To: design team
Subject: kick-off, marine motion compensation hexapod

Operators of offshore service ships want to put crews onto turbines and platforms in seas that stop them today. We will build a ship-mounted hexapod that holds a slewing transfer deck still while the ship moves.

**Motion.** From mid-position, each taken alone: 0.9 m of heave up and down, 1.2 m horizontally in any direction, 20° of roll and pitch. Heave speed 1 m/s. Typical swell period is 10 s.

**Gangway, by others.** 3500 kg with people, centre of mass up to 5 m beyond its hinge. Its root is 650 mm wide and hangs on two 60 mm pins in line. Two luffing cylinders push on two more 60 mm pins, 900 mm inboard of the hinge and 370 mm below it. The deck slews half a turn either way at 12°/s.

**Access.** People come up from the ship over a bridge. It loads us with 35 kN through a swivel with twenty M16 screws on a 380 mm circle.

**Deck.** Floor at least 5.5 m above the ship's deck in mid-position, at least 3.8 m across inside its guards, walkways and guards to ISO 14122.

**Supply.** A separate container gives 650 V DC, 30 kW mean, stores energy for peaks, and supplies coolant.

**Faults.** If power fails, the deck stays up. If one motor fails, the deck must still come home under load.

**Mass.** At most 25 t without gangway and container.

**Environment.** Open deck, salt spray, years outdoors. It must be lashable for passage.

We expect to build six a year. This is a premium product: reliability comes before cost, but no tooling will pay for itself. We are a heavy steel fabrication and hydraulics shop. None of our mills takes a welded frame of this size, and our cutting table doesn't take a whole frame's outline.

---

**What the sea asks of six legs**

I set the joints in pairs, the middles of the lower pairs on a 2930 mm radius and of the upper ones on 2740 mm, with legs 4250 mm long at mid-stroke. Each leg then leans 34° from vertical. Heave of 0.9 m changes a leg by +769 and −706 mm, a 1.2 m horizontal shift by up to +776 mm, and 20° of tilt by about ±780 mm. A 1600 mm stroke would cover that with nothing left for stopping. I take 2000 mm: the drives trip at ±880 mm, and the last 115 mm at each end is a tapered hydraulic cushion.

The gangway's weight acts 2.35 + 5 = 7.35 m from the slew axis, so 35 kN tips the top with 257 kN m. By estimate, still to be tested, the worst leg is pulled with 61 kN on an even keel, and pushed with 145 kN once the ship tilts as well. I rate a leg at 1 m/s and 200 kN of push; on the rod's side the same pressure pulls with 13 MPa × 59 cm² = 77 kN, both before losses.

**Oil in each leg, no central hydraulics**

A central pump with servo valves is familiar, but it draws full pressure whatever the load. At 0.9 m of heave in 10 s the legs average 0.3 m/s and extend half the time: 6 × 0.3 m/s × 0.0154 m² × 13 MPa / 2 = 180 kW. We have 30 kW. Electric screws recover energy, but a jammed nut leaves a leg with no second path.

So each leg is a closed circuit: a cylinder with two bought servo-motor pumps of 190 cm³, which return energy as the leg sinks. One turn moves the rod 2 × 190 / 154 = 24.7 mm, so 1 m/s needs 2430 rpm of the 2500 available. Rated force needs 130 bar, or 13 MPa × 190 cm³ / 2π = 393 N m against 400 N m rated. With one pump lost, the other gives full force at half speed.

Four normally closed seat valves lock each leg when current fails. Reliefs at 135 and 210 bar let a locked leg hold 208 kN of push and 124 kN of pull. So that the cap-end relief stays shut, the drives hold the cap end to 132 bar by its pressure sensor, for which a pushing motor never needs more than its rated 400 N m. The rod displaces 19 L, which a 50 L low-pressure accumulator in the base takes up.

The valves sit in one manifold, milled and deep-drilled from a forged 6061-T6 billet of 340 × 660 × 360 mm. In steel the six would be more than 2 t heavier.

**A leg 5.25 m long must not buckle**

The rod is stainless 316, 110 mm outside with a 50 mm bore for the position probe, ground and hard-chromed. If its section ran the whole length, π² × 193 GPa × 6.88 × 10⁶ mm⁴ / (5250 mm)² = 475 kN. A solid 80 mm rod gives 139 kN by the same sum, less than a third of that. The barrel is stiffer, so I estimate about 730 kN for the real leg. It is honed S355 tube, 170/140 mm, with 130 MPa of hoop stress at 250 bar.

Feet and heads are turned from S355 and then milled; glands are turned and drilled. Tail and stud screw into the rod, so nothing on it is welded.

**Two axes at each end**

Ball joints are compact, but the upper trunnions need ±50°, far beyond a spherical bearing. Each end therefore has a slotted cross of 42CrMo4 between two pillow blocks. The leg's eye swings in the slot on a 60 mm pin. Its two bronze bushes see 200 kN / (2 × 36 × 60 mm²) = 46 MPa. The rod turns freely in its cylinder, which gives the leg its last freedom.

**Frames that fit no mill**

Gimbals welded straight to the ship would leave their spacing to the shipyard. Instead a triangular box frame, 470 mm deep in the middle and 327 mm at the tips, stands on three stools, so a flexing deck can't rock it. The top frame has three tapered arms round a rolled hub. Both are welded mainly from S355 plates, split to suit the cutting table.

Gimbal pads are faced while loose. After welding, their holes are drilled through one jig, and a nominal 2 mm shim under each pillow block is ground to its seat as measured. The slewing ring and its drives are bedded in poured epoxy for the same reason.

**Slewing above the legs**

Turning the whole hexapod would keep the deck simple, but each leg can draw 200 kW / 650 V = 308 A before losses, and six such feeders would cross a slip ring. I slew only the deck, on a bought ring with 136 teeth. Two gearmotors with 17-tooth pinions give 2 × 3500 N m × 8 = 56 kN m. Taking the gangway load as a point, 12°/s in one second needs 3500 kg × (7.35 m)² × 0.209 rad/s² = 40 kN m.

**Where the gangway and the bridge hold on**

Two deck beams of 60 × 150 × 4 mm would see 175 kN m / (2 × 59 600 mm³), about 1500 MPa, from the gangway. So two 25 mm cheeks of S460 carry it. They run across the whole ring under the deck, bear on its front and are held down by its rear.

The bridge lands on a platform trussed out from the top frame. It doesn't slew, and is level with the deck across a 20 mm gap. Rails are sawn and bent tube, floors are cut plate, folded at the landing, and the self-closing gates are bought. The guard that closes the landing's front is cut from 6 mm plate, with a round bar on top.

**Cables, hoses and salt**

Each leg carries its two servo drives in a stainless box, so motor leads stay short. DC cores, control cable, earth and coolant hoses rise through a slot between the gimbals and cross the joint in free loops. One conduit hangs from the hub to feed the deck's slip ring. Outside steelwork is painted, and small pipes are stainless.

**Assembly and service**

The base is bolted to its stools first. Legs come complete, are lifted in and propped, and the top frame, with slewing ring and drives already bedded, is slung over them, and each leg in turn is raised to it. Truss and deck follow, then cables, filling and tuning. The stool bolts grip only 12 mm of flange, so they clamp bare steel: paint there would cost their preload. A hand valve lowers a dead leg. Three chains and turnbuckles lash the frame for passage.

**Check against the brief**

- Heave 0.9 m: met, 1.03 m up and 1.14 m down.
- Horizontal 1.2 m: met, 1.34 m in the worst direction.
- Roll and pitch 20°: met, 22° about any level axis.
- Heave speed 1 m/s: met; at 0.9 m up a leg runs at 0.88 m/s.
- Gangway load: to be tested. I estimate 260 MPa where the cheeks leave the ring. People walk on it, so I want a factor of 1.5 against yield. S355 yields at 345 MPa in this thickness and would give 1.33. The cheeks, with their flanges and stiffeners, are therefore S460, which yields at 440 MPa, for 440 / 260 = 1.69. Only their tails, welded on behind, are S355: the ring's rear holds each down with 35 kN × 6.54 m / 1.61 m / 2 = 71 kN, and 71 kN × 306 mm / (25 × 200² / 6 mm³) = 130 MPa. Stronger steel doesn't spare their welds from fatigue, so that life must be worked out too.
- Gangway root: met, with 655 mm between the bosses. Pins: met in place and nominal size, but not yet in fit. The holes are drawn at 60 mm sharp, and welding can pull them out of line, so they need stock and a boring bar after welding, which aren't in the model yet.
- Slew speed: met, 12°/s; while still speeding up, that takes 40 kN m × 0.209 rad/s = 8.4 kW of the gearmotors' 12 kW. Half a turn either way: met by the bare deck, missed with the gangway fitted, which is barred from the sector over the landing. Will you accept that, or have landing and bridge unbolted and lifted off whenever the gangway must pass there?
- Bridge: its screw circle is met; 35 kN is to be tested.
- Floor height of 5.5 m: met, 6.31 m. Clear width of 3.8 m: met, 4.31 m inside the toe plates.
- ISO 14122: met in its sizes. It asks for 75 to 120 mm between neighbouring rail hoops, so that no hand is trapped. Hoops of one length would stand about 53 mm apart, so in each row of four the middle two end 30 mm sooner at either end, on wider feet. Neighbouring posts are then 128 or 158 mm apart, for 128 − 45 = 83 and 158 − 45 = 113 mm. Rails are 1.27 m above the deck's floor, and the 34 mm openings stop a 35 mm ball. Strength is to be tested, as is the landing's open front with the bridge fitted. With the bridge off, that front would be an open edge 6 m up, so a guard rail with toe plate is bolted across before the bridge is taken away, and stays until the bridge is back.
- 650 V: met, with drives made for a 650 V DC bus. Mean 30 kW: to be tested at sea.
- Deck stays up without power: to be tested; locked legs hold about twice the pull estimated on an even keel and 208 / 145 = 1.4 times the push. The pull on a tilted ship must be worked out first. Return on one motor: to be tested.
- Mass: met. I budgeted 19 t; the pieces add up to about 21.9 t of the 25 t allowed.
- Lashing and years in salt: to be tested.
- Six a year without tooling: met, as no piece we make needs a mould or die of its own, and the gimbal pads' holes need no more than a drill jig.
- Cost: not costed.

Weak spots: I would like 3.5 against buckling for a fully extended leg. A cap-end relief at 185 bar would let in 285 kN and leave about 2.6; at 135 bar it is 13.5 MPa × 154 cm² = 208 kN, for 730 / 208 = 3.5. But the 730 kN is an estimate and must be confirmed first. The manifold's thinnest wall between oil ways is about 7.5 mm, and how long it lasts under pulsing pressure has to be calculated. The welds at the base's feet see a varying load and go on the inspection list; their fatigue life must be worked out first. In some combined poses far toward a tip two leg boxes could meet, so the controller bars them.

Five things stay open, and nothing in the model that follows settles them. Don't release it before the legs' buckling load, their pull on a tilted ship and the fatigue life of feet, cheeks and manifolds are known, and the boring of the gangway's pin holes is laid down. The slewing sector waits for your answer.

design.py (build123d, millimetres) builds the pieces and their assembly, and ends with product, the parts list, where each made piece names the folder of its shop programs. Part 1 of 7:

FILE: design.py
"""Marine motion compensation hexapod: six electrohydrostatic legs between a ship's deck and a slewing transfer deck."""

import math
from collections import defaultdict, namedtuple
from math import acos, atan2, cos, degrees, hypot, pi, radians, sin, sqrt, tan

from build123d import *


def sind(angle):
    return sin(radians(angle))


def cosd(angle):
    return cos(radians(angle))


def tand(angle):
    return tan(radians(angle))


def polar(radius, angle):
    return radius * cosd(angle), radius * sind(angle)


def circle_of(pcd, count, start=0):
    return [polar(pcd / 2, start + 360 * k / count) for k in range(count)]


def corners(a, b, centre=(0, 0)):
    return [(centre[0] + i * a / 2, centre[1] + j * b / 2) for i in (-1, 1) for j in (-1, 1)]


def stepped(start, *rows, edge=1, inside=False):
    """Turned outline as (diameter, z), from rows of (diameter, z where it ends); every proud corner gets a lead-in chamfer."""
    way, points = (-1 if inside else 1), []
    for k, (d, end) in enumerate(rows):
        first = k == 0 or way * (d - rows[k - 1][0]) > 2 * edge
        last = k == len(rows) - 1 or way * (d - rows[k + 1][0]) > 2 * edge
        points += [(d - 2 * way * edge, start), (d, start + edge)] if first and d else [(d, start)]
        points += [(d, end - edge), (d - 2 * way * edge, end)] if last and d else [(d, end)]
        start = end
    return points


PX, NX, PY, NY, PZ, NZ = (1, 0, 0), (-1, 0, 0), (0, 1, 0), (0, -1, 0), (0, 0, 1), (0, 0, -1)
COARSE = {3: 0.5, 4: 0.7, 6: 1, 8: 1.25, 10: 1.5, 12: 1.75, 16: 2, 20: 2.5, 24: 3}
Drilling = namedtuple("Drilling", "at along d depth kind thread pitch thread_depth", defaults=("drill", 0, 0, 0))
POINT_SLOPE = {"drill": 20, "ream": 20, "twist": 31, "flat": 0, "bore": 0}  # by kind: carbide drill, the same and a reamer, twist drill, flat-bottomed drill, the same and a boring head
SEAL_LEAD_IN = 0.8  # at 30 degrees, in the mouth of each bored hole
EDGE_BREAK = 0.3  # on the cut edges that hands and paint meet


def tapped(at, along, size, length, pitch=0, depth=0):
    pitch = pitch or COARSE[size]
    return Drilling(at, along, round(size - pitch, 1), depth or length + 3 * pitch, "flat" if size - pitch > 25 else "drill", size, pitch, length)


def cavity(at, along, *steps, start=0):
    """The steps of a valve's cavity, bored H7, from rows of (diameter, depth from the face)."""
    starts = [start, *(end for _, end in steps)]
    return [Drilling(tuple(Vector(at) + Vector(along) * a), along, d, b - a, "bore") for a, (d, b) in zip(starts, steps)]


# ---------------------------------------------------------------- axes
BASE_TIPS, TOP_TIPS = (270, 30, 150), (210, 330, 90)
LOWER_R, LOWER_GAP, LOWER_Z = 2930, 520, 800
UPPER_R, UPPER_GAP = 2740, 500
LEGS, LEG_L, STROKE = range(1, 7), 4250, 2000
SWING = {"lower trunnion": [-48, 45], "lower pin": [-33, 40], "upper pin": [-50, 36], "upper trunnion": [-50, 50]}
LEG_RUN = (Vector(LOWER_R, LOWER_GAP / 2) - Vector(UPPER_R, -UPPER_GAP / 2).rotate(Axis.Z, 60)).length
UPPER_Z = LOWER_Z + sqrt(LEG_L**2 - LEG_RUN**2)

# ---------------------------------------------------------------- gimbals
PRESS, CLOSE_IN, RUN = 0.08, 0.1, 0.08  # interference of the bushes, what their bores allow for it, and running play off the shafts
AXIS_H = 105
CROSS_D, CROSS_L, CROSS_W, CROSS_H = 176, 380, 160, 100
TRUNNION_D, TRUNNION_L, TRUNNION_SEAT = 70, 62, 80
PIN_D, PIN_SEAT, PIN_HEAD_D, PIN_HEAD_L = 60, 70, 72, 10
PIN_CHROME = 0.02  # on the hardened and ground shank
PIN_CORE = PIN_D - RUN - 2 * PIN_CHROME
COLLAR_D, COLLAR_T, END_PLAY, GIMBAL_CORD = 90, 4, 0.2, 5  # thrust collar of each bush, and its sealing ring
EYE_W, EYE_T, EYE_L, EYE_BUSH_L = 125, 76, 210, 36
EYE_COLLAR_D, EYE_SEAL_D, SLOT_LEAD_IN = 94, 89, 1.5  # each eye's rings are stretched into grooves in its bushes, and the slot rides up on them at 30 degrees
SLOT_L, SLOT_W, SLOT_R = 280, EYE_T + 2 * (COLLAR_T + END_PLAY), 16
THROAT_L, THROAT_DEPTH = 346, 27  # the slot's mouths, which let the eye swing 52 degrees
PILLOW_L, PILLOW_W, PILLOW_TOP, PILLOW_BEVEL = 148, 120, 58, 22
PILLOW_FOOT_W, PILLOW_FOOT_T, PILLOW_SPOT, PILLOW_BORE_L = 220, 50, 2, 60
GREASE_WELL, GREASE_HOLE = Drilling((0, 0, 0), PZ, 50, 76, "flat"), tapped((0, PILLOW_TOP, 70), NY, 10, 9, 1, 35)
PILLOW_X = CROSS_L / 2 + COLLAR_T + END_PLAY
PILLOW_BOLTS = corners(172, 92, (0, PILLOW_L / 2))
DOWEL_D, DOWEL_L, DOWEL_AT = 20, 40, 110
KEEPER_L, KEEPER_W, KEEPER_T, KEEPER_PITCH = 130, 60, 8, 32
KEEPER_BOLTS = [(k - 1.5) * KEEPER_PITCH for k in range(4)]  # two in the cross, and two that keep the pin from turning
CROSS_OUT = stepped(-CROSS_L / 2 - TRUNNION_L, (TRUNNION_D - RUN, -CROSS_L / 2), (CROSS_D, CROSS_L / 2), (TRUNNION_D - RUN, CROSS_L / 2 + TRUNNION_L))
CROSS_HOLES = [tapped((x, CROSS_W / 2, 0), NY, 10, 20) for x in KEEPER_BOLTS[::3]]
PIN_OUT = stepped(-PIN_HEAD_L, (PIN_HEAD_D, 0), (PIN_CORE, CROSS_W))
PIN_HOLES = [
    *(tapped((x, 0, CROSS_W), NZ, 10, 20) for x in KEEPER_BOLTS[1:3]),
    tapped((0, 0, -PIN_HEAD_L), PZ, 10, 9, 1, PIN_HEAD_L + CROSS_W / 2)._replace(kind="twist"),
    Drilling((PIN_D / 2, 0, CROSS_W / 2), NX, 4, PIN_D / 2),  # grease comes out between the bushes, on the neutral axis
]
TRUNNION_BUSH_OUT = stepped(-COLLAR_T, (COLLAR_D, 0), (TRUNNION_SEAT + PRESS, TRUNNION_L - COLLAR_T), edge=0.5)
TRUNNION_BUSH_IN = stepped(-COLLAR_T, (TRUNNION_D + CLOSE_IN, TRUNNION_L - COLLAR_T), inside=True)
EYE_BUSH_OUT = stepped(-COLLAR_T, (EYE_COLLAR_D, 0), (PIN_SEAT + PRESS, EYE_BUSH_L), edge=0.5)
EYE_BUSH_IN = stepped(-COLLAR_T, (PIN_D + CLOSE_IN, EYE_BUSH_L), inside=True)
PILLOW_HOLES = [
    *(Drilling((x, -AXIS_H, z), PY, 22, PILLOW_FOOT_T + 3) for x, z in PILLOW_BOLTS),
    *(Drilling((x, PILLOW_FOOT_T + PILLOW_SPOT - AXIS_H, z), NY, 42, PILLOW_SPOT, "flat") for x, z in PILLOW_BOLTS),
    Drilling((0, -AXIS_H, DOWEL_AT), PY, DOWEL_D, DOWEL_L / 2 + 3, "ream"),
    GREASE_WELL,
    GREASE_HOLE,
]
GRIND, REAM = 0.5, 0.5  # what the wheel takes off a plate's face, and the reamer off a diameter
# The welded frames fit no mill. A pad's seats are faced before welding; afterwards its dowel holes and threads are cut through one jig with a magnetic drill,
#   and each pillow block's shim is ground to its seat as measured, which brings the two bores in line
PAD_PLATE, PAD_T, PAD_SEAT, SHIM_T = 40, 38, (185, 360), 2  # PAD_T includes the shim
PAD_FACE = PAD_T - SHIM_T
PAD_DRAINS = [Drilling((x, y, PAD_PLATE), NZ, 6.6, PAD_PLATE + 1) for x, y in corners(260, 320) + corners(260, 660)]


def pad_holes(gap):
    """Bolt and dowel holes for the four pillow blocks of a tip, about the middle between its gimbals."""
    spots = [(s, y) for s in (-1, 1) for y in (-gap / 2, gap / 2)]
    bolts = [tapped((s * (PILLOW_X + z), y + x, PAD_FACE), NZ, 20, PAD_FACE + 5) for s, y in spots for x, z in PILLOW_BOLTS]
    return bolts + [Drilling((s * (PILLOW_X + DOWEL_AT), y, PAD_FACE), NZ, DOWEL_D, PAD_FACE + 3, "ream") for s, y in spots]


# ---------------------------------------------------------------- cylinder; z runs up the leg from the lower pin, x outward
BORE, BARREL_D, ROD_D, ROD_BORE = 140, 170, 110, 50
CHROME, CHROME_LAYERS = 0.05, 2  # polished between; on a stainless core, as the rod is too long for the nickel bath
ROD_CORE = ROD_D - 2 * CHROME_LAYERS * CHROME
BORE_LEAD_IN, WELD_BEVEL = 2, 6  # at each end of the barrel: a chamfer for the seals, and the grooves for its flange's two welds
HONED_D, HONED_L = BORE + 0.05, 280  # what is honed again under each flange's welds, blended into the bore
HEAD_D, SPIGOT_L, HEAD_SPIGOT_L, SPIGOT_D = 230, 20, 34, BORE - 0.06
EYE_FLANGE_T, FLANGE_T, FOOT_L, HEAD_L, GLAND_L, GLAND_D = 40, 70, 340, 140, 65, 190
PISTON_L, PISTON_D, PISTON_BORE, PISTON_FLOOR, PISTON_SOCKET = 66, BORE - 1, 58, 55, ROD_D + 0.02  # its socket centres it on the ground rod, and its bore centres the spear
FOOT_Z = EYE_L + EYE_FLANGE_T
BARREL_Z, BARREL_L = FOOT_Z + FOOT_L, STROKE + PISTON_L + SPIGOT_L + HEAD_SPIGOT_L
HEAD_Z = BARREL_Z + BARREL_L
GLAND_Z = HEAD_Z + HEAD_L
PISTON_Z = BARREL_Z + SPIGOT_L + STROKE / 2
FLANGE_SCREWS, GLAND_SCREWS = circle_of(204, 12, 15), circle_of(162, 6, 30)
EYE_SCREWS = [polar(90, s * a) for s in (-1, 1) for a in (45, 75, 105, 135)]
HEEL_X, HEEL_ANGLE = 70, 52  # the bevel on eye flange and foot that clears the inner pillow block at any mix of strokes
CORD, CORD_DEPTH, CORD_GROOVE, FACE_RING_D = 3, 2.3, 4, 44  # O-rings
SPIGOT_GROOVE_D = BORE - 2 * CORD_DEPTH
SPIGOT_LAND, BACK_UP_T = 7, 1.5  # from the flange to the groove, and the back-up ring on that side
FOOT_FLAT, FOOT_FLAT_L, HEAD_FLAT, SPOT_R, SPOT_D = 100, 306, 108, 112, 42
# End cushions: a tapered spear in the foot and a tapered sleeve in the head. The drives trip before either is reached, so that a leg only coasts into them.
#   From 1 m/s, with 7 t and warm oil: the head stops it at 150 bar and 1.1 g; with 75 kN still driving, at 250 bar, it meets the steel at 0.4 m/s.
#   The foot, under 103 kN of weight, sets it down at 0.15 m/s, with 150 bar and 1 g. The cylinder is tested at 375 bar.
CUSHION_BORE, HEAD_CUSHION_BORE, CUSHION_L = 70, ROD_D + 6, 115
SPEAR_ROOT, SPEAR_TIP, SLEEVE_ROOT, SLEEVE_TIP = CUSHION_BORE - 0.6, CUSHION_BORE - 0.9, HEAD_CUSHION_BORE - 0.26, HEAD_CUSHION_BORE - 0.42
HEAD_LAND, HEAD_ROOM, HEAD_ROOM_Z = 20, ROD_D + 14, 40  # the short land that throttles, and the room from there to the port, which is cut from both ends
HEAD_RELIEF = (HEAD_ROOM, HEAD_LAND - HEAD_SPIGOT_L, HEAD_ROOM_Z + 1)
PROBE_POCKET, PROBE_SEAT, PROBE_THREAD_L, PROBE_L, FOOT_WELL = 110, 120, 23, 2270, 45
FOOT_WELL_END = FOOT_L + SPIGOT_L - CUSHION_L - 4
GUIDE_D, GUIDE_L, GUIDE_Z = ROD_D + 20, 70, 86
GUIDE_PLAY, GLAND_PLAY, WIPER_MOUTH = 0.2, 0.8, ROD_D + 7  # the rod leans freely in its bush and stays clear of the gland's steel; the mouth lets the wiper's lip out
SPIRAL_W, SPIRAL_DEPTH, SPIRAL_LEAD = 4, 2, 20  # leads the oil that the rod drags through the bush back to the port
SEAL_D, SEAL_H, WIPER_D = 125, 10, 120  # grooves for stock seals 110 x 125 and 140 x 125, and a wiper 110 x 120
GLAND_GROOVES = [(SEAL_D, 20, 31), (SEAL_D, 41, 52), (WIPER_D, 56, 62)]
BAND_SEAT = BORE - 3
PISTON_GROOVES = [(BAND_SEAT, 6, 21), (SEAL_D, 27, 39), (BAND_SEAT, 45, 60)]
SOCKET_GROOVE = (ROD_CORE + 5, PISTON_FLOOR + 4, PISTON_FLOOR + 4 + CORD_GROOVE)
ROD_THREAD, ROD_THREAD_L, ROD_PITCH = 60, 68, 2
# Tail and stud are screwed into the rod with thread locker, and preloaded to 200 kN against its ground ends
ROD_TAP, ROD_TAP_L, TAIL_END, STUD_SEAM = 56, 46, -CUSHION_L, 8
ROD_LEAD_IN, STUD_LEAD_IN, STUD_RING_D = (0.4, 2.5), 7, 92  # cones for the piston's ring and, at 20 degrees to ISO 5597, for the rod seals
WRENCH_PIN_D, WRENCH_PIN_L, WRENCH_AT, WRENCH_SINK = 16, 15, 18, 20  # four holes by which a split ring wrench holds the rod, outside the wiper at any stroke; countersunk for the seals
TAIL_HEXAGON, STUD_HEXAGON, HEXAGON_L, TAIL_PILOT = 55, 46, 18, PISTON_BORE - 0.03  # for sockets, and the tail's fit in the piston
MAGNET_D, MAGNET_BORE, MAGNET_L = 33, 13.5, 11
CIRCLIP_BORE, CIRCLIP_T, CIRCLIP_GROOVE = 35, 1.5, (37, TAIL_END + 3, TAIL_END + 4.6)  # DIN 472 35 x 1.5
MAGNET_Z = CIRCLIP_GROOVE[2]
ROD_COLLAR_D, ROD_COLLAR_L, ROD_COLLAR_DEPTH, SET_SCREW_L = 158, 85, 76, 45
ROD_COLLAR_Z = LEG_L - EYE_L - ROD_COLLAR_L
ROD_L = ROD_COLLAR_Z - STUD_SEAM - PISTON_Z - PISTON_FLOOR
PORT_TURN, HEAD_PORT_Z, DRAIN_Z, DRAIN_SEAT = 30, 70, 36, GLAND_D / 2 - 2

EYE_FLANGE_OUT = stepped(EYE_L, (HEAD_D, FOOT_Z), (PROBE_POCKET - 0.1, FOOT_Z + 5))
FOOT_OUT = stepped(0, (HEAD_D, FOOT_L), (SPIGOT_D, FOOT_L + SPIGOT_L))
FOOT_IN = stepped(0, (PROBE_POCKET, PROBE_SEAT), (0, PROBE_SEAT + PROBE_THREAD_L), (FOOT_WELL, FOOT_WELL_END), (CUSHION_BORE, FOOT_L + SPIGOT_L), inside=True)
FOOT_GROOVES = [(SPIGOT_GROOVE_D, FOOT_L + SPIGOT_LAND, FOOT_L + SPIGOT_LAND + BACK_UP_T + CORD_GROOVE)]
PROBE_HOLE = tapped((0, 0, PROBE_SEAT), PZ, 18, PROBE_THREAD_L + 3, 1.5)
FLANGE_OUT, FLANGE_IN = stepped(0, (HEAD_D, FLANGE_T)), stepped(0, (BARREL_D + 0.1, FLANGE_T), edge=WELD_BEVEL, inside=True)
HEAD_OUT = stepped(-HEAD_SPIGOT_L, (SPIGOT_D, 0), (HEAD_D, HEAD_L))
HEAD_IN = stepped(-HEAD_SPIGOT_L, (HEAD_CUSHION_BORE, HEAD_ROOM_Z), (HEAD_ROOM, GUIDE_Z), (GUIDE_D, HEAD_L), edge=0.5, inside=True)
HEAD_GROOVES = [(SPIGOT_GROOVE_D, -SPIGOT_LAND - BACK_UP_T - CORD_GROOVE, -SPIGOT_LAND)]
GUIDE_OUT = stepped(0, (GUIDE_D + PRESS, GUIDE_L), edge=0.5)
GUIDE_IN = stepped(0, (ROD_D + GUIDE_PLAY + CLOSE_IN, GUIDE_L), inside=True)
GLAND_OUT = stepped(0, (GLAND_D, GLAND_L), edge=3)
GLAND_IN = stepped(0, (GUIDE_D + 2 * CORD_GROOVE, CORD_DEPTH), (GUIDE_D + 0.2, GUIDE_Z + GUIDE_L - HEAD_L + 0.2), (ROD_D + GLAND_PLAY, GLAND_GROOVES[2][1]), (WIPER_MOUTH, GLAND_L), edge=0.5, inside=True)
SLEEVE_END = PISTON_L + CUSHION_L
PISTON_OUT = [*stepped(0, (PISTON_D, PISTON_L)), (SLEEVE_ROOT, PISTON_L), (SLEEVE_TIP, SLEEVE_END - 1), (SLEEVE_TIP - 1, SLEEVE_END)]
PISTON_IN = stepped(0, (PISTON_BORE, PISTON_FLOOR), (PISTON_SOCKET, SLEEVE_END), inside=True)
TAIL_TIP, TAIL_THREAD_Z = PISTON_FLOOR + ROD_TAP_L, PISTON_FLOOR - 8
TAIL_OUT = [(SPEAR_TIP - 2, TAIL_END), (SPEAR_TIP, TAIL_END + 1), *stepped(TAIL_END, (SPEAR_ROOT, 0), (TAIL_PILOT, TAIL_THREAD_Z - 6))[2:-1], (ROD_TAP, TAIL_THREAD_Z - 6), (ROD_TAP, TAIL_TIP - 1), (ROD_TAP - 2, TAIL_TIP)]
TAIL_IN = stepped(TAIL_END, (CIRCLIP_BORE, MAGNET_Z + 1), (MAGNET_D + 0.1, MAGNET_Z + MAGNET_L), (20, TAIL_TIP), edge=0.5, inside=True)
TAIL_GROOVES = [(ROD_TAP - 3, TAIL_THREAD_Z - 6, TAIL_THREAD_Z)]
STUD_END = STUD_SEAM + ROD_THREAD_L
STUD_CONE = [(ROD_CORE - 2 * EDGE_BREAK, 0), (ROD_CORE, EDGE_BREAK), (ROD_CORE, STUD_SEAM - STUD_LEAD_IN), (ROD_CORE - 2 * STUD_LEAD_IN * tand(20), STUD_SEAM)]
STUD_OUT = [(ROD_TAP - 2, -ROD_TAP_L), (ROD_TAP, 1 - ROD_TAP_L), (ROD_TAP, 0), *STUD_CONE, (ROD_THREAD, STUD_SEAM), (ROD_THREAD, STUD_END - 1), (ROD_THREAD - 2, STUD_END)]
STUD_GROOVES = [(ROD_THREAD - 3, STUD_SEAM, STUD_SEAM + 6), (ROD_TAP - 3, -6, 0)]
ROD_HOLES = [tapped((0, 0, z), way, ROD_TAP, ROD_TAP_L + 6, ROD_PITCH)._replace(kind="twist") for z, way in ((0, PZ), (ROD_L, NZ))]
WRENCH_HOLES = [Drilling((x * ROD_D / 2, y * ROD_D / 2, ROD_L - WRENCH_AT), (-x, -y, 0), WRENCH_PIN_D, WRENCH_PIN_L, "twist") for x, y, _ in (PX, PY, NX, NY)]
ROD_OUT = [(ROD_CORE - 2 * ROD_LEAD_IN[0], 0), (ROD_CORE, ROD_LEAD_IN[1]), (ROD_CORE, ROD_L - ROD_LEAD_IN[1]), (ROD_CORE - 2 * ROD_LEAD_IN[0], ROD_L)]
ROD_COLLAR_END = EYE_L + ROD_COLLAR_L  # from the upper pin
ROD_COLLAR_FLOOR = ROD_COLLAR_END - ROD_COLLAR_DEPTH
ROD_COLLAR_OUT = stepped(EYE_L, (ROD_COLLAR_D, ROD_COLLAR_END), edge=4)
ROD_COLLAR_IN = stepped(EYE_L, (0, ROD_COLLAR_FLOOR), (ROD_THREAD, ROD_COLLAR_END), inside=True)
ROD_COLLAR_GROOVES = [(ROD_THREAD + 1, ROD_COLLAR_FLOOR, ROD_COLLAR_FLOOR + 7)]
SET_SCREW_HOLE = tapped((ROD_COLLAR_D / 2, 0, ROD_COLLAR_END - 35), NX, 12, 54)  # locks the collar, which is drawn against the stud's shoulder with 1500 N m, 145 kN

# ---------------------------------------------------------------- oil ways, in the leg's frame
ADAPTER_T, ADAPTER_W, ADAPTER_H, ADAPTER_Z = 80 - 2 * GRIND, 560, 300, 255
MANIFOLD_X, MANIFOLD_Z, MANIFOLD_T, MANIFOLD_W, MANIFOLD_H = FOOT_FLAT + ADAPTER_T, 290, 340, 660, 360
MANIFOLD_FRONT, MANIFOLD_TOP = MANIFOLD_X + MANIFOLD_T, MANIFOLD_Z + MANIFOLD_H
PUMP_X, PUMP_Y, PUMP_PITCH = 320, 175, 224
GALLERY_D, LINE_D, PORT_D, CAP_X, ANNULUS_X, LOW_X = 34, 30, 25, 375, 265, 220
GALLERY_Z, RETURN_Z, CAP_Z, LOW_Z = MANIFOLD_Z + 40, MANIFOLD_Z + 55, 440, 505
WATER, WATER_Y = [(466, 605), (496, 555)], -105  # coolant flow and return
VALVE_COVER, VALVE_COVER_T, VALVE_PITCH, VALVE_CAVITY = 85, 30, 58, [(45, 58), (34, 72)]  # ISO 7368 size 25
PILOT_AT, PILOT_D, PILOT_SLANT, VALVE_PIN = 33, 6, 10, (16, 29)  # its ports X and Y, and its locating pin
CARTRIDGE_THREAD, SHUTTLE_THREAD, CARTRIDGE_MOUTH, CARTRIDGE_PORTS = 33, 42, 41, (30, 64)  # screw-in cavities M33 x 2 and M42 x 2 after ISO 7789, and the depths of their side ports
RELIEF_CAVITY, SHUTTLE_CAVITY, SHUTTLE_X = [(29, 58)], [(38, 75), (36, 90)], 275
PLUG_THREAD, PLUG_SINK = 22, 5  # of the cross drillings
BLOCK_L, BLOCK_W, BLOCK_H, BLOCK_PORT, RISER_LOW, RISER_HIGH = 125, 100, 110, 82, 60, 250
BLOCK_SCREWS, RISER_SCREWS = corners(56, 48), [(y, z) for y in (-32, 32) for z in (-35, 195)]
ADAPTER_SCREWS, ADAPTER_SINK = [(y, z) for y in (-36, 36) for z in (315, 472)], 21
MANIFOLD_BOLTS = [(y, z) for y in (-253, 253) for z in (320, 460)]
BOX_SCREWS = [(y, z) for y in (-230, 230) for z in (360, 630)]
CROSSINGS = [(0, CAP_Z), (PUMP_Y, GALLERY_Z), (-PUMP_Y, LOW_Z)]  # cap end, rod end and accumulator
GALLERIES = [(CAP_X, GALLERY_Z), (ANNULUS_X, GALLERY_Z), (PUMP_X, RETURN_Z), (LOW_X, LOW_Z), (WATER[0][0], WATER[0][1]), (WATER[1][0] - 6, WATER[1][1])]
PUMPS = (-PUMP_Y, PUMP_Y)
VALVES = [(x, y, s) for x, s in ((ANNULUS_X, -1), (CAP_X, 1)) for y in PUMPS]  # s: the side of port X
LINK_Y, DRIVE_WATER_Y = -90, (-27, 27)  # from the return gallery to the low-pressure one, and coolant for the drives
CHECKS, LOWERING_X = [(465, LINK_Y), (465, -LINK_Y)], 450  # make-up valves from the low-pressure gallery to the cap end, and the valve that lowers a dead leg by hand
TUBE_D, TUBE_WALL, TUBE_BEND, TUBE_BEND_R, TUBE_LOW_L = 42.4, 5, 15, 180, 450
COUPLING_SCREWS, COUPLING_T = corners(31.8, 66.7), 30  # flange ports ISO 6162-2 DN 32
PIPE_D, PIPE_WALL, COUPLING_SEAT, UNION_SEAT, ELBOW_SEAT = 12, 1.5, 40, 18, 14
TUBE_TOP, TUBE_LOW = polar(HEAD_FLAT + BLOCK_PORT, PORT_TURN), (FOOT_FLAT - BLOCK_PORT, PUMP_Y)
TUBE_Z = GALLERY_Z + RISER_HIGH + COUPLING_SEAT
TUBE_H = HEAD_Z + HEAD_PORT_Z - BLOCK_H / 2 - COUPLING_SEAT - TUBE_Z
TUBE_OFFSET = hypot(TUBE_TOP[0] - TUBE_LOW[0], TUBE_TOP[1] - TUBE_LOW[1])
TUBE_PATH = [(0, 0, 0), (0, 0, TUBE_LOW_L), (TUBE_OFFSET, 0, TUBE_LOW_L + TUBE_OFFSET / tand(TUBE_BEND)), (TUBE_OFFSET, 0, TUBE_H)]
DRAIN_X = TUBE_TOP[0]
DRAIN_L = GLAND_Z + DRAIN_Z - ELBOW_SEAT - (ADAPTER_Z + ADAPTER_H + UNION_SEAT)
CLAMP_Z, CLAMP_T, CLAMP_H, CLAMP_Y, CLAMP_BOLTS, CLAMP_COVER_T, CLAMP_LUG_T = 1790, 32, 45, (-30, 155), (38, 136), 8, 20
CLAMP_SEAT = DRAIN_X - CLAMP_T


def face_ring_seat(at, along):
    return Drilling(at, along, FACE_RING_D, CORD_DEPTH, "flat")


def spot_faced(angle, z, size, length, pitch=0, depth=0):
    """A tapped hole under a spot face on the round of a cylinder head."""
    inward = (*polar(-1, angle), 0)
    return [Drilling((*polar(HEAD_D / 2, angle), z), inward, SPOT_D, HEAD_D / 2 - SPOT_R, "flat"), tapped((*polar(SPOT_R, angle), z), inward, size, length, pitch, depth)]


FOOT_EYE_Z, FOOT_CABLE_Z, HEAD_EYES = 275, 30, (90 - PORT_TURN, 270 - PORT_TURN)
LIFT_THREAD, LIFT_THREAD_L = 20, 30  # the foot's eye bears 1000 kg of a slung leg
EYE_FLANGE_HOLES = [Drilling((x, y, FOOT_Z), NZ, 13.5, EYE_FLANGE_T + 1) for x, y in EYE_SCREWS]
FLANGE_HOLES = [Drilling((x, y, FLANGE_T), NZ, 13.5, FLANGE_T + 1) for x, y in FLANGE_SCREWS]
FOOT_HOLES = [
    *(tapped((x, y, FOOT_L), NZ, 12, 24) for x, y in FLANGE_SCREWS),
    *(tapped((x, y, 0), PZ, 12, 24) for x, y in EYE_SCREWS),
    *(tapped((FOOT_FLAT, y, z - FOOT_Z), NX, 20, 37) for y, z in ADAPTER_SCREWS),
    face_ring_seat((FOOT_FLAT, 0, CAP_Z - FOOT_Z), NX),
    Drilling((FOOT_FLAT, 0, CAP_Z - FOOT_Z), NX, GALLERY_D, FOOT_FLAT - 10, "flat"),
    *spot_faced(180, FOOT_EYE_Z, LIFT_THREAD, LIFT_THREAD_L + 4),
    *spot_faced(270, FOOT_CABLE_Z, 20, 14, 1.5, SPOT_R - PROBE_POCKET / 2 + 5),
]
HEAD_HOLES = [
    *(tapped((x, y, 0), PZ, 12, 24) for x, y in FLANGE_SCREWS),
    *(tapped((x, y, HEAD_L), NZ, 10, 20) for x, y in circle_of(2 * hypot(*GLAND_SCREWS[0]), len(GLAND_SCREWS))),
    *(tapped((HEAD_FLAT, y, HEAD_PORT_Z + z), NX, 10, 18) for y, z in BLOCK_SCREWS),
    Drilling((HEAD_FLAT, 0, HEAD_PORT_Z), NX, LINE_D, HEAD_FLAT - ROD_D / 2 + 1, "flat"),
    *(hole for angle in HEAD_EYES for hole in spot_faced(angle, HEAD_PORT_Z, LIFT_THREAD, LIFT_THREAD_L + 4, depth=LIFT_THREAD_L + 8)),
]
GLAND_SINK = 11
GLAND_HOLES = [
    *(Drilling((x, y, GLAND_L), NZ, 18, GLAND_SINK, "flat") for x, y in GLAND_SCREWS),
    *(Drilling((x, y, GLAND_L), NZ, 11, GLAND_L + 1) for x, y in GLAND_SCREWS),
    Drilling((GLAND_D / 2, 0, DRAIN_Z), NX, 30, GLAND_D / 2 - DRAIN_SEAT, "flat"),
    tapped((DRAIN_SEAT, 0, DRAIN_Z), NX, 12, 15, 1.5),
    Drilling((DRAIN_SEAT, 0, DRAIN_Z), NX, 5.5, 39),
]


def block_holes(d, screws):
    """What the three port blocks share: the way in from the seal face, and four screw holes."""
    through = [Drilling((x, y, z), way, 11, BLOCK_L / 2 + 2) for y, z in screws for x, way in ((0, PX), (BLOCK_L, NX))]
    return [face_ring_seat((0, 0, 0), PX), Drilling((0, 0, 0), PX, d, BLOCK_PORT, "flat"), *through]


def flange_port(z, way, kind):
    return [Drilling((BLOCK_PORT, 0, z), way, 32, abs(z) + 4, kind), *(tapped((BLOCK_PORT + x, y, z), way, 12, 18, depth=21) for x, y in COUPLING_SCREWS)]


def plugged(at, along, depth, sunk=False):
    """A cross drilling in the manifold; under the adapter its plug is sunk."""
    recess = [Drilling(at, along, 30, PLUG_SINK, "flat")] * sunk
    return [*recess, tapped(tuple(Vector(at) + Vector(along) * PLUG_SINK * sunk), along, PLUG_THREAD, 15, 1.5, depth - PLUG_SINK * sunk)]


def screw_in_cavity(at, along, steps, size=CARTRIDGE_THREAD, kind="flat"):
    return [tapped(at, along, size, 19, 2, CARTRIDGE_MOUTH)._replace(kind=kind), *cavity(at, along, *steps, start=CARTRIDGE_MOUTH)]


BLOCK_HOLES = block_holes(LINE_D, BLOCK_SCREWS) + flange_port(-BLOCK_H / 2, PZ, "flat")
RISER_HOLES = block_holes(LINE_D, RISER_SCREWS) + flange_port(RISER_HIGH, NZ, "twist")
FEED_HOLES = [
    *block_holes(GALLERY_D, BLOCK_SCREWS),
    tapped((BLOCK_PORT, 0, -BLOCK_H / 2), PZ, 33, 22, 2, BLOCK_H / 2 + 15),  # port M33 x 2, ISO 9974
    tapped((BLOCK_L, 0, 0), NX, 36, 20, 2, BLOCK_L - BLOCK_PORT + 2),  # hose to the accumulator in the base
]
ADAPTER_HOLES = [
    *(Drilling((MANIFOLD_X, y, z), NX, GALLERY_D, ADAPTER_T + 1, "twist") for y, z in CROSSINGS),
    *(Drilling((MANIFOLD_X, y, z), NX, 22, ADAPTER_T + 1) for y, z in ADAPTER_SCREWS + MANIFOLD_BOLTS),
    *(tapped((FOOT_FLAT, PUMP_Y + y, GALLERY_Z + z), PX, 10, 18) for y, z in RISER_SCREWS),
    *(tapped((FOOT_FLAT, y - PUMP_Y, LOW_Z + z), PX, 10, 18) for y, z in BLOCK_SCREWS),
    Drilling((MANIFOLD_X, 0, LOW_Z), NX, 12, 24, "twist"),
    tapped((DRAIN_X, 0, ADAPTER_Z + ADAPTER_H), NZ, 12, 15, 1.5, ADAPTER_Z + ADAPTER_H - LOW_Z),
]
MANIFOLD_SIDE = MANIFOLD_W / 2
OUTER_PORT, INNER_PORT = (MANIFOLD_SIDE - depth for depth in CARTRIDGE_PORTS)
RELIEF_MOUTH, RELIEF_NOSE_D, GALLERY_STEP, PLUG_WELL = MANIFOLD_SIDE - CARTRIDGE_MOUTH, 28, 10, 40
SHUTTLE_MOUTHS = [(MANIFOLD_FRONT, s * OUTER_PORT, LOW_Z) for s in (-1, 1)]
CROSS_DRILLINGS = [
    *(hole for y in PUMPS for hole in plugged((MANIFOLD_FRONT, y, GALLERY_Z), NX, MANIFOLD_FRONT - CAP_X)),  # cylinder pressure to the seat valves' ports X
    *plugged((MANIFOLD_X, -PUMP_Y, GALLERY_Z), PX, ANNULUS_X - MANIFOLD_X, True),
    *plugged((MANIFOLD_X, OUTER_PORT, GALLERY_Z), PX, CAP_X - MANIFOLD_X),  # both reliefs to the return gallery
    *plugged((MANIFOLD_FRONT, OUTER_PORT, GALLERY_Z), NX, MANIFOLD_FRONT - CAP_X - 4),  # and the lowering valve
    *(hole for s in (-1, 1) for hole in plugged((MANIFOLD_X, s * INNER_PORT, LOW_Z), PX, SHUTTLE_X - MANIFOLD_X, True)),  # shuttles to the low-pressure gallery
    *(Drilling((x - PLUG_WELL, y, z), NX, 20.5, x - PLUG_WELL - SHUTTLE_X, "twist") for x, y, z in SHUTTLE_MOUTHS),  # and round a corner to the pumps' cap-end ports
    *(hole for s in (-1, 1) for hole in plugged((CAP_X, s * MANIFOLD_SIDE, LOW_Z), (0, -s, 0), MANIFOLD_SIDE - PUMP_Y)),
]
MANIFOLD_HOLES = [
    *(face_ring_seat((MANIFOLD_X, y, z), PX) for y, z in (*CROSSINGS, (0, LOW_Z))),
    *(Drilling((MANIFOLD_X, y, z), PX, GALLERY_D - 2, ADAPTER_SINK, "flat") for y, z in ADAPTER_SCREWS),  # room for the adapter's screw heads
    *(tapped((x, -MANIFOLD_SIDE, z), PY, 36, 20, 2, MANIFOLD_SIDE + GALLERY_STEP)._replace(kind="twist") for x, z in GALLERIES[:2]),
    *(tapped((x, s * MANIFOLD_SIDE, z), (0, -s, 0), 36, 19, 2, MANIFOLD_SIDE + 2) for x, z in GALLERIES[2:] for s in (-1, 1)),
    tapped((CAP_X, 0, MANIFOLD_TOP), NZ, 36, 20, 2, MANIFOLD_TOP - GALLERY_Z - 4),  # riser from the cap-end gallery
    *(Drilling((MANIFOLD_X, y, z), PX, GALLERY_D - 2, x - MANIFOLD_X, "flat") for (y, z), x in zip(CROSSINGS, (CAP_X, ANNULUS_X, LOW_X - 4))),
    Drilling((MANIFOLD_X, 0, LOW_Z), PX, 12, LOW_X - MANIFOLD_X),  # gland drain
    *(hole for x, y, *_ in VALVES + CHECKS for hole in cavity((x, y, MANIFOLD_Z), PZ, *VALVE_CAVITY)),
    *(Drilling((x, y, z), way, PORT_D, MANIFOLD_H / 2 + 2) for x, y, _ in VALVES for z, way in ((MANIFOLD_Z, PZ), (MANIFOLD_TOP, NZ))),
    *(tapped((u, v, MANIFOLD_Z), PZ, 12, 24) for spot in VALVES + CHECKS for u, v in corners(VALVE_PITCH, VALVE_PITCH, spot)),
    *(Drilling((x + s * PILOT_AT, y, MANIFOLD_Z), PZ, PILOT_D, GALLERY_Z - MANIFOLD_Z) for x, y, s in VALVES),  # X
    *(Drilling((x - s * PILOT_AT, y, MANIFOLD_Z - 1), (-s * sind(PILOT_SLANT), 0, cosd(PILOT_SLANT)), PILOT_D, RETURN_Z - MANIFOLD_Z, "twist") for x, y, s in VALVES),  # Y, to the return gallery
    *(Drilling((x + s * VALVE_PIN[0], y + s * VALVE_PIN[1], MANIFOLD_Z), PZ, PILOT_D, 8) for x, y, s in VALVES),
    *(hole for x, z in GALLERIES[:2] for hole in screw_in_cavity((x, MANIFOLD_SIDE, z), NY, RELIEF_CAVITY)),  # on the cylinder's side of the seat valves
    *(Drilling((x, RELIEF_MOUTH, z), NY, RELIEF_NOSE_D, RELIEF_MOUTH - GALLERY_STEP, "twist") for x, z in GALLERIES[:2]),
    *(hole for s in (-1, 1) for hole in screw_in_cavity((SHUTTLE_X, s * MANIFOLD_SIDE, LOW_Z), (0, -s, 0), SHUTTLE_CAVITY, SHUTTLE_THREAD, "twist")),
    *(Drilling((SHUTTLE_X, s * MANIFOLD_SIDE, LOW_Z), (0, -s, 0), 22, MANIFOLD_SIDE - PUMP_Y + 10) for s in (-1, 1)),  # shuttles' noses to the pumps' rod-end ports
    *CROSS_DRILLINGS,
    *(tapped(mouth, NX, 36, 20, 2, PLUG_WELL) for mouth in SHUTTLE_MOUTHS),
    tapped((PUMP_X, LINK_Y, MANIFOLD_Z), PZ, 36, 20, 2, LOW_Z - MANIFOLD_Z - 4),
    *(tapped((MANIFOLD_FRONT, y, LOW_Z), NX, 36, 20, 2, MANIFOLD_FRONT - LOW_X - 4) for _, y in CHECKS),
    *(Drilling((x, y, MANIFOLD_Z), PZ, LINE_D, LOW_Z - MANIFOLD_Z, "twist") for x, y in CHECKS),  # to the make-up valves' noses
    *(tapped((MANIFOLD_FRONT, y, GALLERY_Z), NX, 36, 20, 2, MANIFOLD_FRONT - CAP_X - 4) for _, y in CHECKS),  # and from their sides to the cap-end gallery
    *screw_in_cavity((LOWERING_X, MANIFOLD_SIDE, GALLERY_Z), NY, RELIEF_CAVITY),
    Drilling((LOWERING_X, RELIEF_MOUTH, GALLERY_Z), NY, 12, RELIEF_MOUTH - PUMP_Y, "twist"),
    *(Drilling((LOW_X, y, MANIFOLD_TOP), NZ, 20, MANIFOLD_TOP - LOW_Z - 8) for y in PUMPS),  # pump case drains
    *(tapped((u, v, MANIFOLD_TOP), NZ, 16, 34) for y in PUMPS for u, v in corners(PUMP_PITCH, PUMP_PITCH, (PUMP_X, y))),
    *(tapped((x, y + WATER_Y, MANIFOLD_TOP), NZ, 12, 15, 1.5, MANIFOLD_TOP - z - 8) for x, z in WATER for y in PUMPS),
    *(tapped((x, y, MANIFOLD_TOP), NZ, 12, 15, 1.5, MANIFOLD_TOP - z - 8) for (x, z), y in zip(WATER, DRIVE_WATER_Y)),
    *(tapped((MANIFOLD_X, y, z), PX, 20, 45) for y, z in MANIFOLD_BOLTS),
    *(tapped((MANIFOLD_FRONT, y, z), NX, 12, 25) for y, z in BOX_SCREWS),
]

# ---------------------------------------------------------------- motor-pump unit; z from the manifold's top
PUMP_FLANGE, PUMP_FLANGE_T, PUMP_D, PUMP_L = 260, 30, 240, 170
MOTOR_FLANGE_D, MOTOR_FLANGE_T, MOTOR_AF, MOTOR_BODY_END, MOTOR_END = 280, 40, 254, 640, 840
NECK_W, NECK_X, NECK_Z, NECK_PORTS = 160, 200, 655, (700, 760)
MOTOR_SEAMS, MOTOR_RIB, NECK_PLUGS = (MOTOR_BODY_END + 6, MOTOR_END - 30), (MOTOR_AF / 2 + 8, 90), (NECK_Z + 30, NECK_Z + 75)  # of the end shield and its cover; the rib under the leads
STATOR_D, STATOR_BORE, STATOR_Z, STATOR_L = 220, 150, 250, 360
SHAFT_D, BEARING_D, BEARING_W, BEARING_Z, RESOLVER_Z = 60, 110, 22, (190, 650), 740
TERMINAL_T, TERMINAL_W, TERMINAL_H, TERMINAL_Z = 145, 210, 230, 695
TERMINAL_GLANDS, GLAND_THREADS = [(NECK_X + 75, -45), (NECK_X + 75, 50)], (40, 20)
PUMP_COLLAR_T, PUMP_SCREWS = 25, circle_of(257, 4)
MOTOR_HOLES = [
    *(tapped((x - PUMP_X, -NECK_W / 2, z), PY, 12, 15, 1.5) for (x, _), z in zip(WATER, NECK_PORTS)),
    *(tapped((x, y, TERMINAL_Z), PZ, d, 12, 1.5) for (x, y), d in zip(TERMINAL_GLANDS, GLAND_THREADS)),
]

# ---------------------------------------------------------------- leg box; x across, y up the leg, z out of its back
BOX_W, BOX_H, BOX_D, BOX_SHEET, BOX_BEND, BOX_Z, SPACER_L = 760, 640, 305, 2, 3, 580, 40
BOX_X = MANIFOLD_FRONT + SPACER_L
RIM_T, RIM_W, LID_LAP, LID_H = 8, 55, 4, 20
GASKET_H, GASKET_FREE, GASKET_W = 4.2, 6, 12  # foam, squeezed by 30%
LID_W, LID_L, LID_Z, LID_NOTCH = BOX_W + 2 * LID_LAP, BOX_H + 2 * LID_LAP, BOX_D + RIM_T + GASKET_H + BOX_SHEET, 6
CREASE_W, CREASE_DEPTH, CREASE_REACH = 0.2, 0.3, 0.96  # the lid's cross-break is scribed
LOCKS, LOCK_SHOULDER = corners(510, 564), 16
PANEL_W, PANEL_H, PANEL_T, PANEL_LAP = 640, 520, 8, 10
DRIVE_W, DRIVE_H, DRIVE_D, DRIVE_AT, DRIVE_SCREWS, EAR_T = 170, 270, 230, [(-105, 60), (105, 60)], [(0, -148), (0, 148)], 6
MODULE_W, MODULE_H, MODULE_D, MODULE_X, MODULE_SCREWS = 70, 110, 120, 262, [(0, -66), (0, 66)]
CONVERTER_AT, RELAY_AT = ([(s * MODULE_X, y) for s in (-1, 1)] for y in (160, -45))  # one of each beside either drive
STRIP_W, STRIP_H, STRIP_D, STRIP_AT, STRIP_SCREWS = 190, 80, 70, (95, -215), [(-106, 0), (106, 0)]
BOARD_W, BOARD_H, BOARD_T, BOARD_AT, BOARD_SCREWS, STANDOFF_L = 130, 80, 1.6, (-110, -185), corners(120, 70), 12
FIELD_PLUGS = [(15 * k, -30) for k in range(-3, 4)]  # four valves, two pressures, stroke
CONTROL_PLUGS = [(18 * k - 48, 30) for k in range(6)]  # left relay and supply, drives, right supply and relay, bus
ENTRY_L, ENTRY_W, ENTRY_T, ENTRY_SCREW, ENTRY_HOLE, ENTRY_WAYS = 370, 64, 30, 172, 34, (-135, -81, -27, 27, 81, 135)
OIL_HOSE_D, MOTOR_LEAD_D, BUS_D, HOSE_D, DECK_LEAD_D, EARTH_D, CONTROL_D, DRIVE_CORE_D, CORE_D, LEAD_D = 44, 32, 28, 28, 20, 16, 14, 14, 12, 6
LEAD_WAYS = [way + offset for way, offsets in zip(ENTRY_WAYS, ((-5, 5), (-5, 5), (-9, 0, 9))) for offset in offsets]
CONTROL_WAY, EARTH_WAY = ENTRY_WAYS[3] - 10, ENTRY_WAYS[3] + 10
LOWER_GROMMETS = [*((way, LEAD_D) for way in LEAD_WAYS), (CONTROL_WAY, CONTROL_D), (EARTH_WAY, EARTH_D), *((way, BUS_D) for way in ENTRY_WAYS[4:])]
UPPER_GROMMETS = list(zip(ENTRY_WAYS, (MOTOR_LEAD_D, CORE_D, CORE_D, CORE_D, MOTOR_LEAD_D, CORE_D)))
SHELL_STUD, LID_STUD, STUD_NECK, STUD_BOSS = (BOX_W / 2 - BOX_SHEET, -210, 60), (250, -190, LID_Z - BOX_SHEET), 3, 22  # earth studs
ENTRY_LOW, ENTRY_HIGH = 235, BOX_D + BOX_SHEET - 235
VENT_Y, VENT_Z, VENT_D, VENT_H, VENT_HOLE = (-130, 180), 90, 30, 8, 8.4
SPACER_OUT, SPACER_IN = stepped(0, (48, SPACER_L)), [(13, 0), (13, SPACER_L)]
PANEL_SCREWS = [(x + u, y + v) for spots, screws in ((DRIVE_AT, DRIVE_SCREWS), (CONVERTER_AT + RELAY_AT, MODULE_SCREWS), ([STRIP_AT], STRIP_SCREWS)) for x, y in spots for u, v in screws]
STANDOFFS = [(BOARD_AT[0] + x, BOARD_AT[1] + y) for x, y in BOARD_SCREWS]
PANEL_HOLES = [*(tapped((x, y, PANEL_T), NZ, 6, PANEL_T + 2) for x, y in PANEL_SCREWS), *(tapped((x, y, PANEL_T), NZ, 3, PANEL_T + 1) for x, y in STANDOFFS)]
RIM_HOLES = [tapped((x, y, RIM_T), NZ, 8, RIM_T + 3) for x, y in LOCKS]

# ---------------------------------------------------------------- base; r runs out along a tip, n out of a side
BASE_Z, BASE_TOP, BASE_T, BASE_PLATE_T, BASE_WEB_T, TIE_WEB_T = 330, 800, 12, 10, 8, 6  # plate thicknesses
BASE_TIP_TOP = LOWER_Z - AXIS_H - PAD_T
BASE_N, BASE_INNER_N, BASE_WEB_N, BASE_INNER_WEB_N = 1970, 1490, 1870, 1535
BASE_R, BASE_END_R, BULKHEAD_R, RAMP_R = 3290, 3185, 2560, (1680, 2400)
TIE_R, TIE_HALF, TIE_WEB_R, OPENING_R, OPENING_END = (750, 1200), 600, (785, 1155), 150, 2200
BASE_WEB_H, BASE_TIP_H = BASE_TOP - BASE_Z - 2 * BASE_T, BASE_TIP_TOP - BASE_Z - 2 * BASE_T
RAMP = degrees(atan2(BASE_TOP - BASE_TIP_TOP, RAMP_R[1] - RAMP_R[0]))
RAMP_NICK = BASE_T * tand(RAMP / 2)
BASE_PAD_L, BASE_PAD_W, CABLE_SLOT, DUCT, DUCT_Z, END_HOLE_D = 710, 750, (440, 220), (440, 150), 150, 200
HAND_HOLE, HAND_HOLE_AT = (400, 220), 0.3  # in the tie webs, for welder and painter, at this share of their length from the middle
TIP_POST_D, TIP_POST_WALL, TIP_POST_Y = 90, 10, 265
FOOT_AT, FOOT_TUBE_D, FOOT_TUBE_WALL, FOOT_LOBE_R = (1960, 370), 180, 10, 200
FOOT_BLEND, FOOT_PLATE_T = 250, 15
FOOT_SIDE_Y = (FOOT_TUBE_D + FOOT_PLATE_T) / 2  # two side plates tie each foot's tube to the web, over the stool's cheeks; the toes of these welds are ground
FOOT_WEB_L = 2 * FOOT_AT[1]  # over a foot the outer web is let in thicker, and two ribs stand behind it
STOOL_BOLTS = [polar(140, a) for a in (-80, 0, 80)]  # they clamp bare, blasted steel, and the joint is painted over once they are tight
STOOL_W, STOOL_L, STOOL_T, STOOL_WALL, STOOL_SOLE_T, STOOL_SPREAD, STOOL_CAP_D = 240, 260, 30, 20, 20, 95, 350
STOOL_H = BASE_Z - STOOL_T - STOOL_SOLE_T
STOOL_HOLES = [tapped((x, y, STOOL_T), NZ, 24, STOOL_T + 6) for x, y in STOOL_BOLTS]
FOOT_BOND, STOOL_BOND = tapped((*polar(FOOT_TUBE_D / 2, -65), 150), (*polar(-1, -65), 0), 10, FOOT_TUBE_WALL + 4), tapped((-80, 210, STOOL_WALL), NZ, 10, STOOL_WALL + 4)
FOOT_DRAIN = Drilling((*polar(FOOT_TUBE_D / 2, 45), 12), (*polar(-1, 45), 0), 10, FOOT_TUBE_WALL + 2, "twist")  # the tube is shut above; this vents it for welding
EARTH_L, EARTH_W, EARTH_T, EARTH_Z, EARTH_STUDS = 360, 50, 15, 85, [-154 + 44 * k for k in range(8)]
EARTH_HOLES = [*(tapped((x, 0, EARTH_T), NZ, 10, EARTH_T + 4) for x in EARTH_STUDS[2:-2]), *(Drilling((x, 0, EARTH_T), NZ, 11, EARTH_T + 1) for x in EARTH_STUDS[:2] + EARTH_STUDS[-2:])]
END_PLATE_HOLES = [tapped((x, EARTH_Z, BASE_PLATE_T), NZ, 10, BASE_PLATE_T + 4) for x in EARTH_STUDS[:2] + EARTH_STUDS[-2:]]
BOLLARD_R, BOLLARD_D, BOLLARD_H, TURNBUCKLE_L, TURNBUCKLE_EYE_T, TURNBUCKLE_D = 2490, 100, 310, 1350, 40, 36
BOLLARD_L = BASE_TIP_H + BASE_T + BOLLARD_H  # it goes down to the lower flange
FORK_PIN_Z, FORK_W, FORK_DEPTH, FORK_R, FORK_FLAT = BOLLARD_L - 60, TURNBUCKLE_EYE_T + 2, 125, 12, 46  # its fork, with a flat under the pin's head
BOLLARD_HOLES = [Drilling((0, BOLLARD_D / 2, FORK_PIN_Z), NY, 36.5, 76, "flat"), tapped((0, -BOLLARD_D / 2, FORK_PIN_Z), PY, 36, 34, 4, 44)]
REST_R, REST_TOP, TURNBUCKLE_SWING = (2210, 2390), (2260, 2330), 191.5  # what the stowed turnbuckle lies on; thrown right over, it lies on the pad
INLET_R, INLET_SIZE, INLET_SCREWS, INLET_POLES = LOWER_R + 70, (160, 300, 120), [(0, -170), (0, 170)], (-108, -36, 36, 108)  # under each tip
INLET_HOLES = [tapped((INLET_R + x, y, BASE_T), NZ, 12, BASE_T + 4) for x, y in INLET_SCREWS]
SWITCH_PAD, SWITCH_PAD_T, SWITCH_H, SWITCH_SCREWS = (50, 170), 10, 120, [(0, -72), (0, 72)]  # for stop stations and gate locks
SWITCH_HOLES = [tapped((x, y, SWITCH_PAD_T), NZ, 6, SWITCH_PAD_T + 2) for x, y in SWITCH_SCREWS]
STOP_STATIONS, STOP_Z, STOP_W, STOP_D = [(1, -1), (2, -1), (2, 1)], 630, 80, 60  # on which side, toward which end: one near each tip
STOP_Y = 1100
CABLE_TRAY_R, CABLE_TRAY_W, CABLE_TRAY_T, CABLE_TRAY_Z = (620, 2700), 200, 4, DUCT_Z - DUCT[1] / 2
RESERVE_AT, RESERVE_L, RESERVE_NECK, RESERVE_BANDS = (1655, 280), 820, 35, (-220, 220)  # each leg's accumulator for its rod's 19 L
BEARER_R, BEARER_W = (1150, 2260), 120
STAND_AT, STAND_W, STAND_H, STAND_T, STAND_WINDOW = (-720, -940), 420, 400, 20, (340, 90)
JUNCTION_W, JUNCTION_H, JUNCTION_D, JUNCTION_Z, HEADER_H, HEADER_D, HEADER_Z, STAND_SCREW = 350, 220, 180, 285, 130, 120, 85, 192
STAND_HOLES = [tapped((s * STAND_SCREW, z, STAND_T), NZ, 12, STAND_T + 4) for s in (-1, 1) for z in (JUNCTION_Z, HEADER_Z)]
STAND_BOND = tapped((155, 185, 0), PZ, 10, STAND_T + 4)
SENSOR_PLATE, SENSOR_PLATE_T, SENSOR_SIZE, SENSOR_Y, SENSOR_SCREW = (200, 460), 20, (130, 170, 150), (-115, 115), 80
SENSOR_HOLES = [tapped((s * SENSOR_SCREW, y, SENSOR_PLATE_T), NZ, 12, SENSOR_PLATE_T + 4) for y in SENSOR_Y for s in (-1, 1)]
MAST_AT, MAST_W, MAST_WALL, MAST_H, MAST_ARM, CONDUIT_D = (900, 300), 100, 5, 1300, 260, 100
HOLDER_H, HOLDER_FLANGE_T, HOLDER_SCREWS = 80, 15, [(0, -78), (0, 78)]
MAST_ARM_HOLES = [tapped((MAST_ARM + x, y, BASE_PLATE_T), NZ, 10, BASE_PLATE_T + 4) for x, y in HOLDER_SCREWS]

# ---------------------------------------------------------------- top frame; z from its underside
TOP_Z = UPPER_Z + AXIS_H
FLOOR_T, ROOF_T, SKIN_T, LEDGE = 15, 12, 10, 15  # plate thicknesses
FIT_UP = 0.1  # gap between a rolled shell and the plates that are welded to it
HUB_R, HUB_T, HUB_TOP, HUB_OPENING, HUB_WINDOW, HUB_WINDOW_Z = 940, 12, 1100, 850, (600, 620), 400
ROOT_R, KNEE_R, BROW_R, TIP_R, TIP_HALF, ARM_TAPER = 1110, 2290, 2975, 3140, 395, 10
CROWN_Z, TIP_H, NOSE_R = 870, 250, 3125
ROOT_HALF = TIP_HALF + LEDGE + (KNEE_R - ROOT_R) * tand(ARM_TAPER)
SLOPE, NOSE = degrees(atan2(CROWN_Z - TIP_H, KNEE_R - ROOT_R)), degrees(atan2(TIP_H - PAD_T, NOSE_R - BROW_R))
SLOPE_NICK = ROOF_T * tand(SLOPE / 2)
WEB_OFFSET = KNEE_R * sind(ARM_TAPER) + TIP_HALF * cosd(ARM_TAPER)  # of a web's outer face from the hub's axis
WEB_L = KNEE_R * cosd(ARM_TAPER) - TIP_HALF * sind(ARM_TAPER) - sqrt(HUB_R**2 - (WEB_OFFSET - SKIN_T) ** 2)
WEB_WINDOW = [(1490, 175, 130), (1490, 860, 200), (65, 175, 105)]  # from the knee inward: along, up, radius
FLOOR_WINDOW = [(1150, -480, 130), (2140, -280, 240), (2140, 280, 240), (1150, 480, 130)]
ROOF_WINDOW = [(110, -450, 150), (1080, -300, 240), (1080, 300, 240), (110, 450, 150)]
NOSE_WINDOW = (520, 130)
WEB_EYES, FLOOR_EYES = [(140, 130), (1410, 100)], [(1820, -430), (1820, 430)]
TIE_LOOP_D, TIE_LOOP_R, TIE_LOOP_LEG = 10, 30, 20
LUG_T, LUG_REACH, LUG_H, LUG_PIN, SHACKLE_PIN_D = 40, 145, 200, (1030, 765), 36
LUG_HOLE = Drilling((LUG_PIN[0], LUG_PIN[1] + 0.2, LUG_T), NZ, SHACKLE_PIN_D + 0.5, LUG_T + 1, "twist")
SHACKLE_WIRE, SHACKLE_GAP, SHACKLE_L, SHACKLE_BOW = 32, LUG_T + 6.2, 190, 62
CHAIN_LINK, COUPLING_LINK, MASTER_LINK, LINK_SLACK = (16, 48, 56), (20, 110, 84), (28, 230, 190), 0.6  # wire, inside length, outside width
CHAIN_LEAN = [8] * 10 + [-12, -34] + [-40 - 1.5 * k for k in range(14)]  # of each link from plumb, outward

# ---------------------------------------------------------------- slew joint; z from the top frame's underside
RING_R, RING_SPLIT, RING_H, RING_STEP = 1040, 945, 120, 10
SEAT_RING, PEDESTAL_RING = (890, RING_R), (800, 960)  # inner and outer radii
# Hub and deck fit no mill. Their seats stay as welded: the ring is levelled and bedded in steel-filled epoxy, and the bolt holes are drilled in place
#   to its template. Each slew drive is set to its backlash on a feeler, and bedded and drilled likewise
SEAT_PLATE, CHOCK_T = 30, 5
SEAT_T = SEAT_PLATE + CHOCK_T
RING_Z = HUB_TOP + SEAT_T
PEDESTAL_Z = RING_Z + RING_H + RING_STEP
RING_BOLTS = 27
OUTER_BOLTS, INNER_BOLTS = circle_of(1990, RING_BOLTS, 60 / RING_BOLTS), circle_of(1780, RING_BOLTS, 180 / RING_BOLTS)
BOLT_CAP_D, HEAD_CAP_H, NUT_CAP_H = 48, 35, 75
RING_NIPPLES = [tapped((*polar(RING_R, a), RING_H / 2), (*polar(-1, a), 0), 10, 9, 1) for a in BASE_TIPS + TOP_TIPS]
MODULE, RING_TEETH, PINION_TEETH, BACKLASH, SLEW_DRIVES = 12, 136, 17, 0.6, (150, 330)
PINION_R = MODULE * (RING_TEETH - PINION_TEETH) / 2
SHELF_T, SHELF_W, SHELF_FROM, GEARBOX_SPIGOT, GEARBOX_FLANGE_D, GEARBOX_FLANGE_T, GEARBOX_SCREWS = 25, 420, 520, 236, 330, 25, circle_of(290, 6)
SHELF_BORE, GEARBOX_Z = GEARBOX_SPIGOT + 2 * CHOCK_T, HUB_TOP - SHELF_T - CHOCK_T
SHELF_HOLES = [tapped((PINION_R + x, y, SHELF_T), NZ, 16, SHELF_T + 4) for x, y in GEARBOX_SCREWS]
BRIDGE_Z, BRIDGE_W, BRIDGE_T, BRIDGE_TURN, SLIP_RING_D, SLIP_RING_SCREWS = 1000, 360, 12, 60, 200, circle_of(260, 4, 45)
SLIP_RING_H, SLIP_RING_FLANGE_T, SLIP_RING_NECK, BOND_R, BRIDGE_WINDOW = 300, 12, 30, 260, (500, 200)
SLIP_RING_Z = BRIDGE_Z - SLIP_RING_FLANGE_T  # it hangs under the bridge and comes out downward
# A fork under the deck takes the rotor round by a radial pin, and leaves it free in every other way
DRIVER_R, DRIVER_TURN, DRIVER_W, DRIVER_PIN_D, DRIVER_PIN_Z = 120, 135, 90, 16, SLIP_RING_H + SLIP_RING_NECK + 20
DRIVER_PLAY, DRIVER_FLOAT, DRIVER_MOUTH = 1, 20, 20  # each side of the pin; up, down and along it; and the slot's flare
BRIDGE_HOLES = [*(tapped((x, y, BRIDGE_T), NZ, 12, BRIDGE_T + 4) for x, y in SLIP_RING_SCREWS), tapped((BOND_R, 0, BRIDGE_T), NZ, 10, BRIDGE_T + 4)]

# ---------------------------------------------------------------- transfer deck; z from the top frame's underside
BAYS, DECK_R, DECK_Z, BEAM_H, BEAM_W, BEAM_WALL, BEAM_FROM, DECK_HUB_R = 18, 2200, 1740, 150, 60, 4, 200, 420
BAY, DECK_TURN, HOOPS, GATEWAYS = 360 / BAYS, 10, (90, 130, 170, 210, 270, 310, 350, 30), (60, 240)
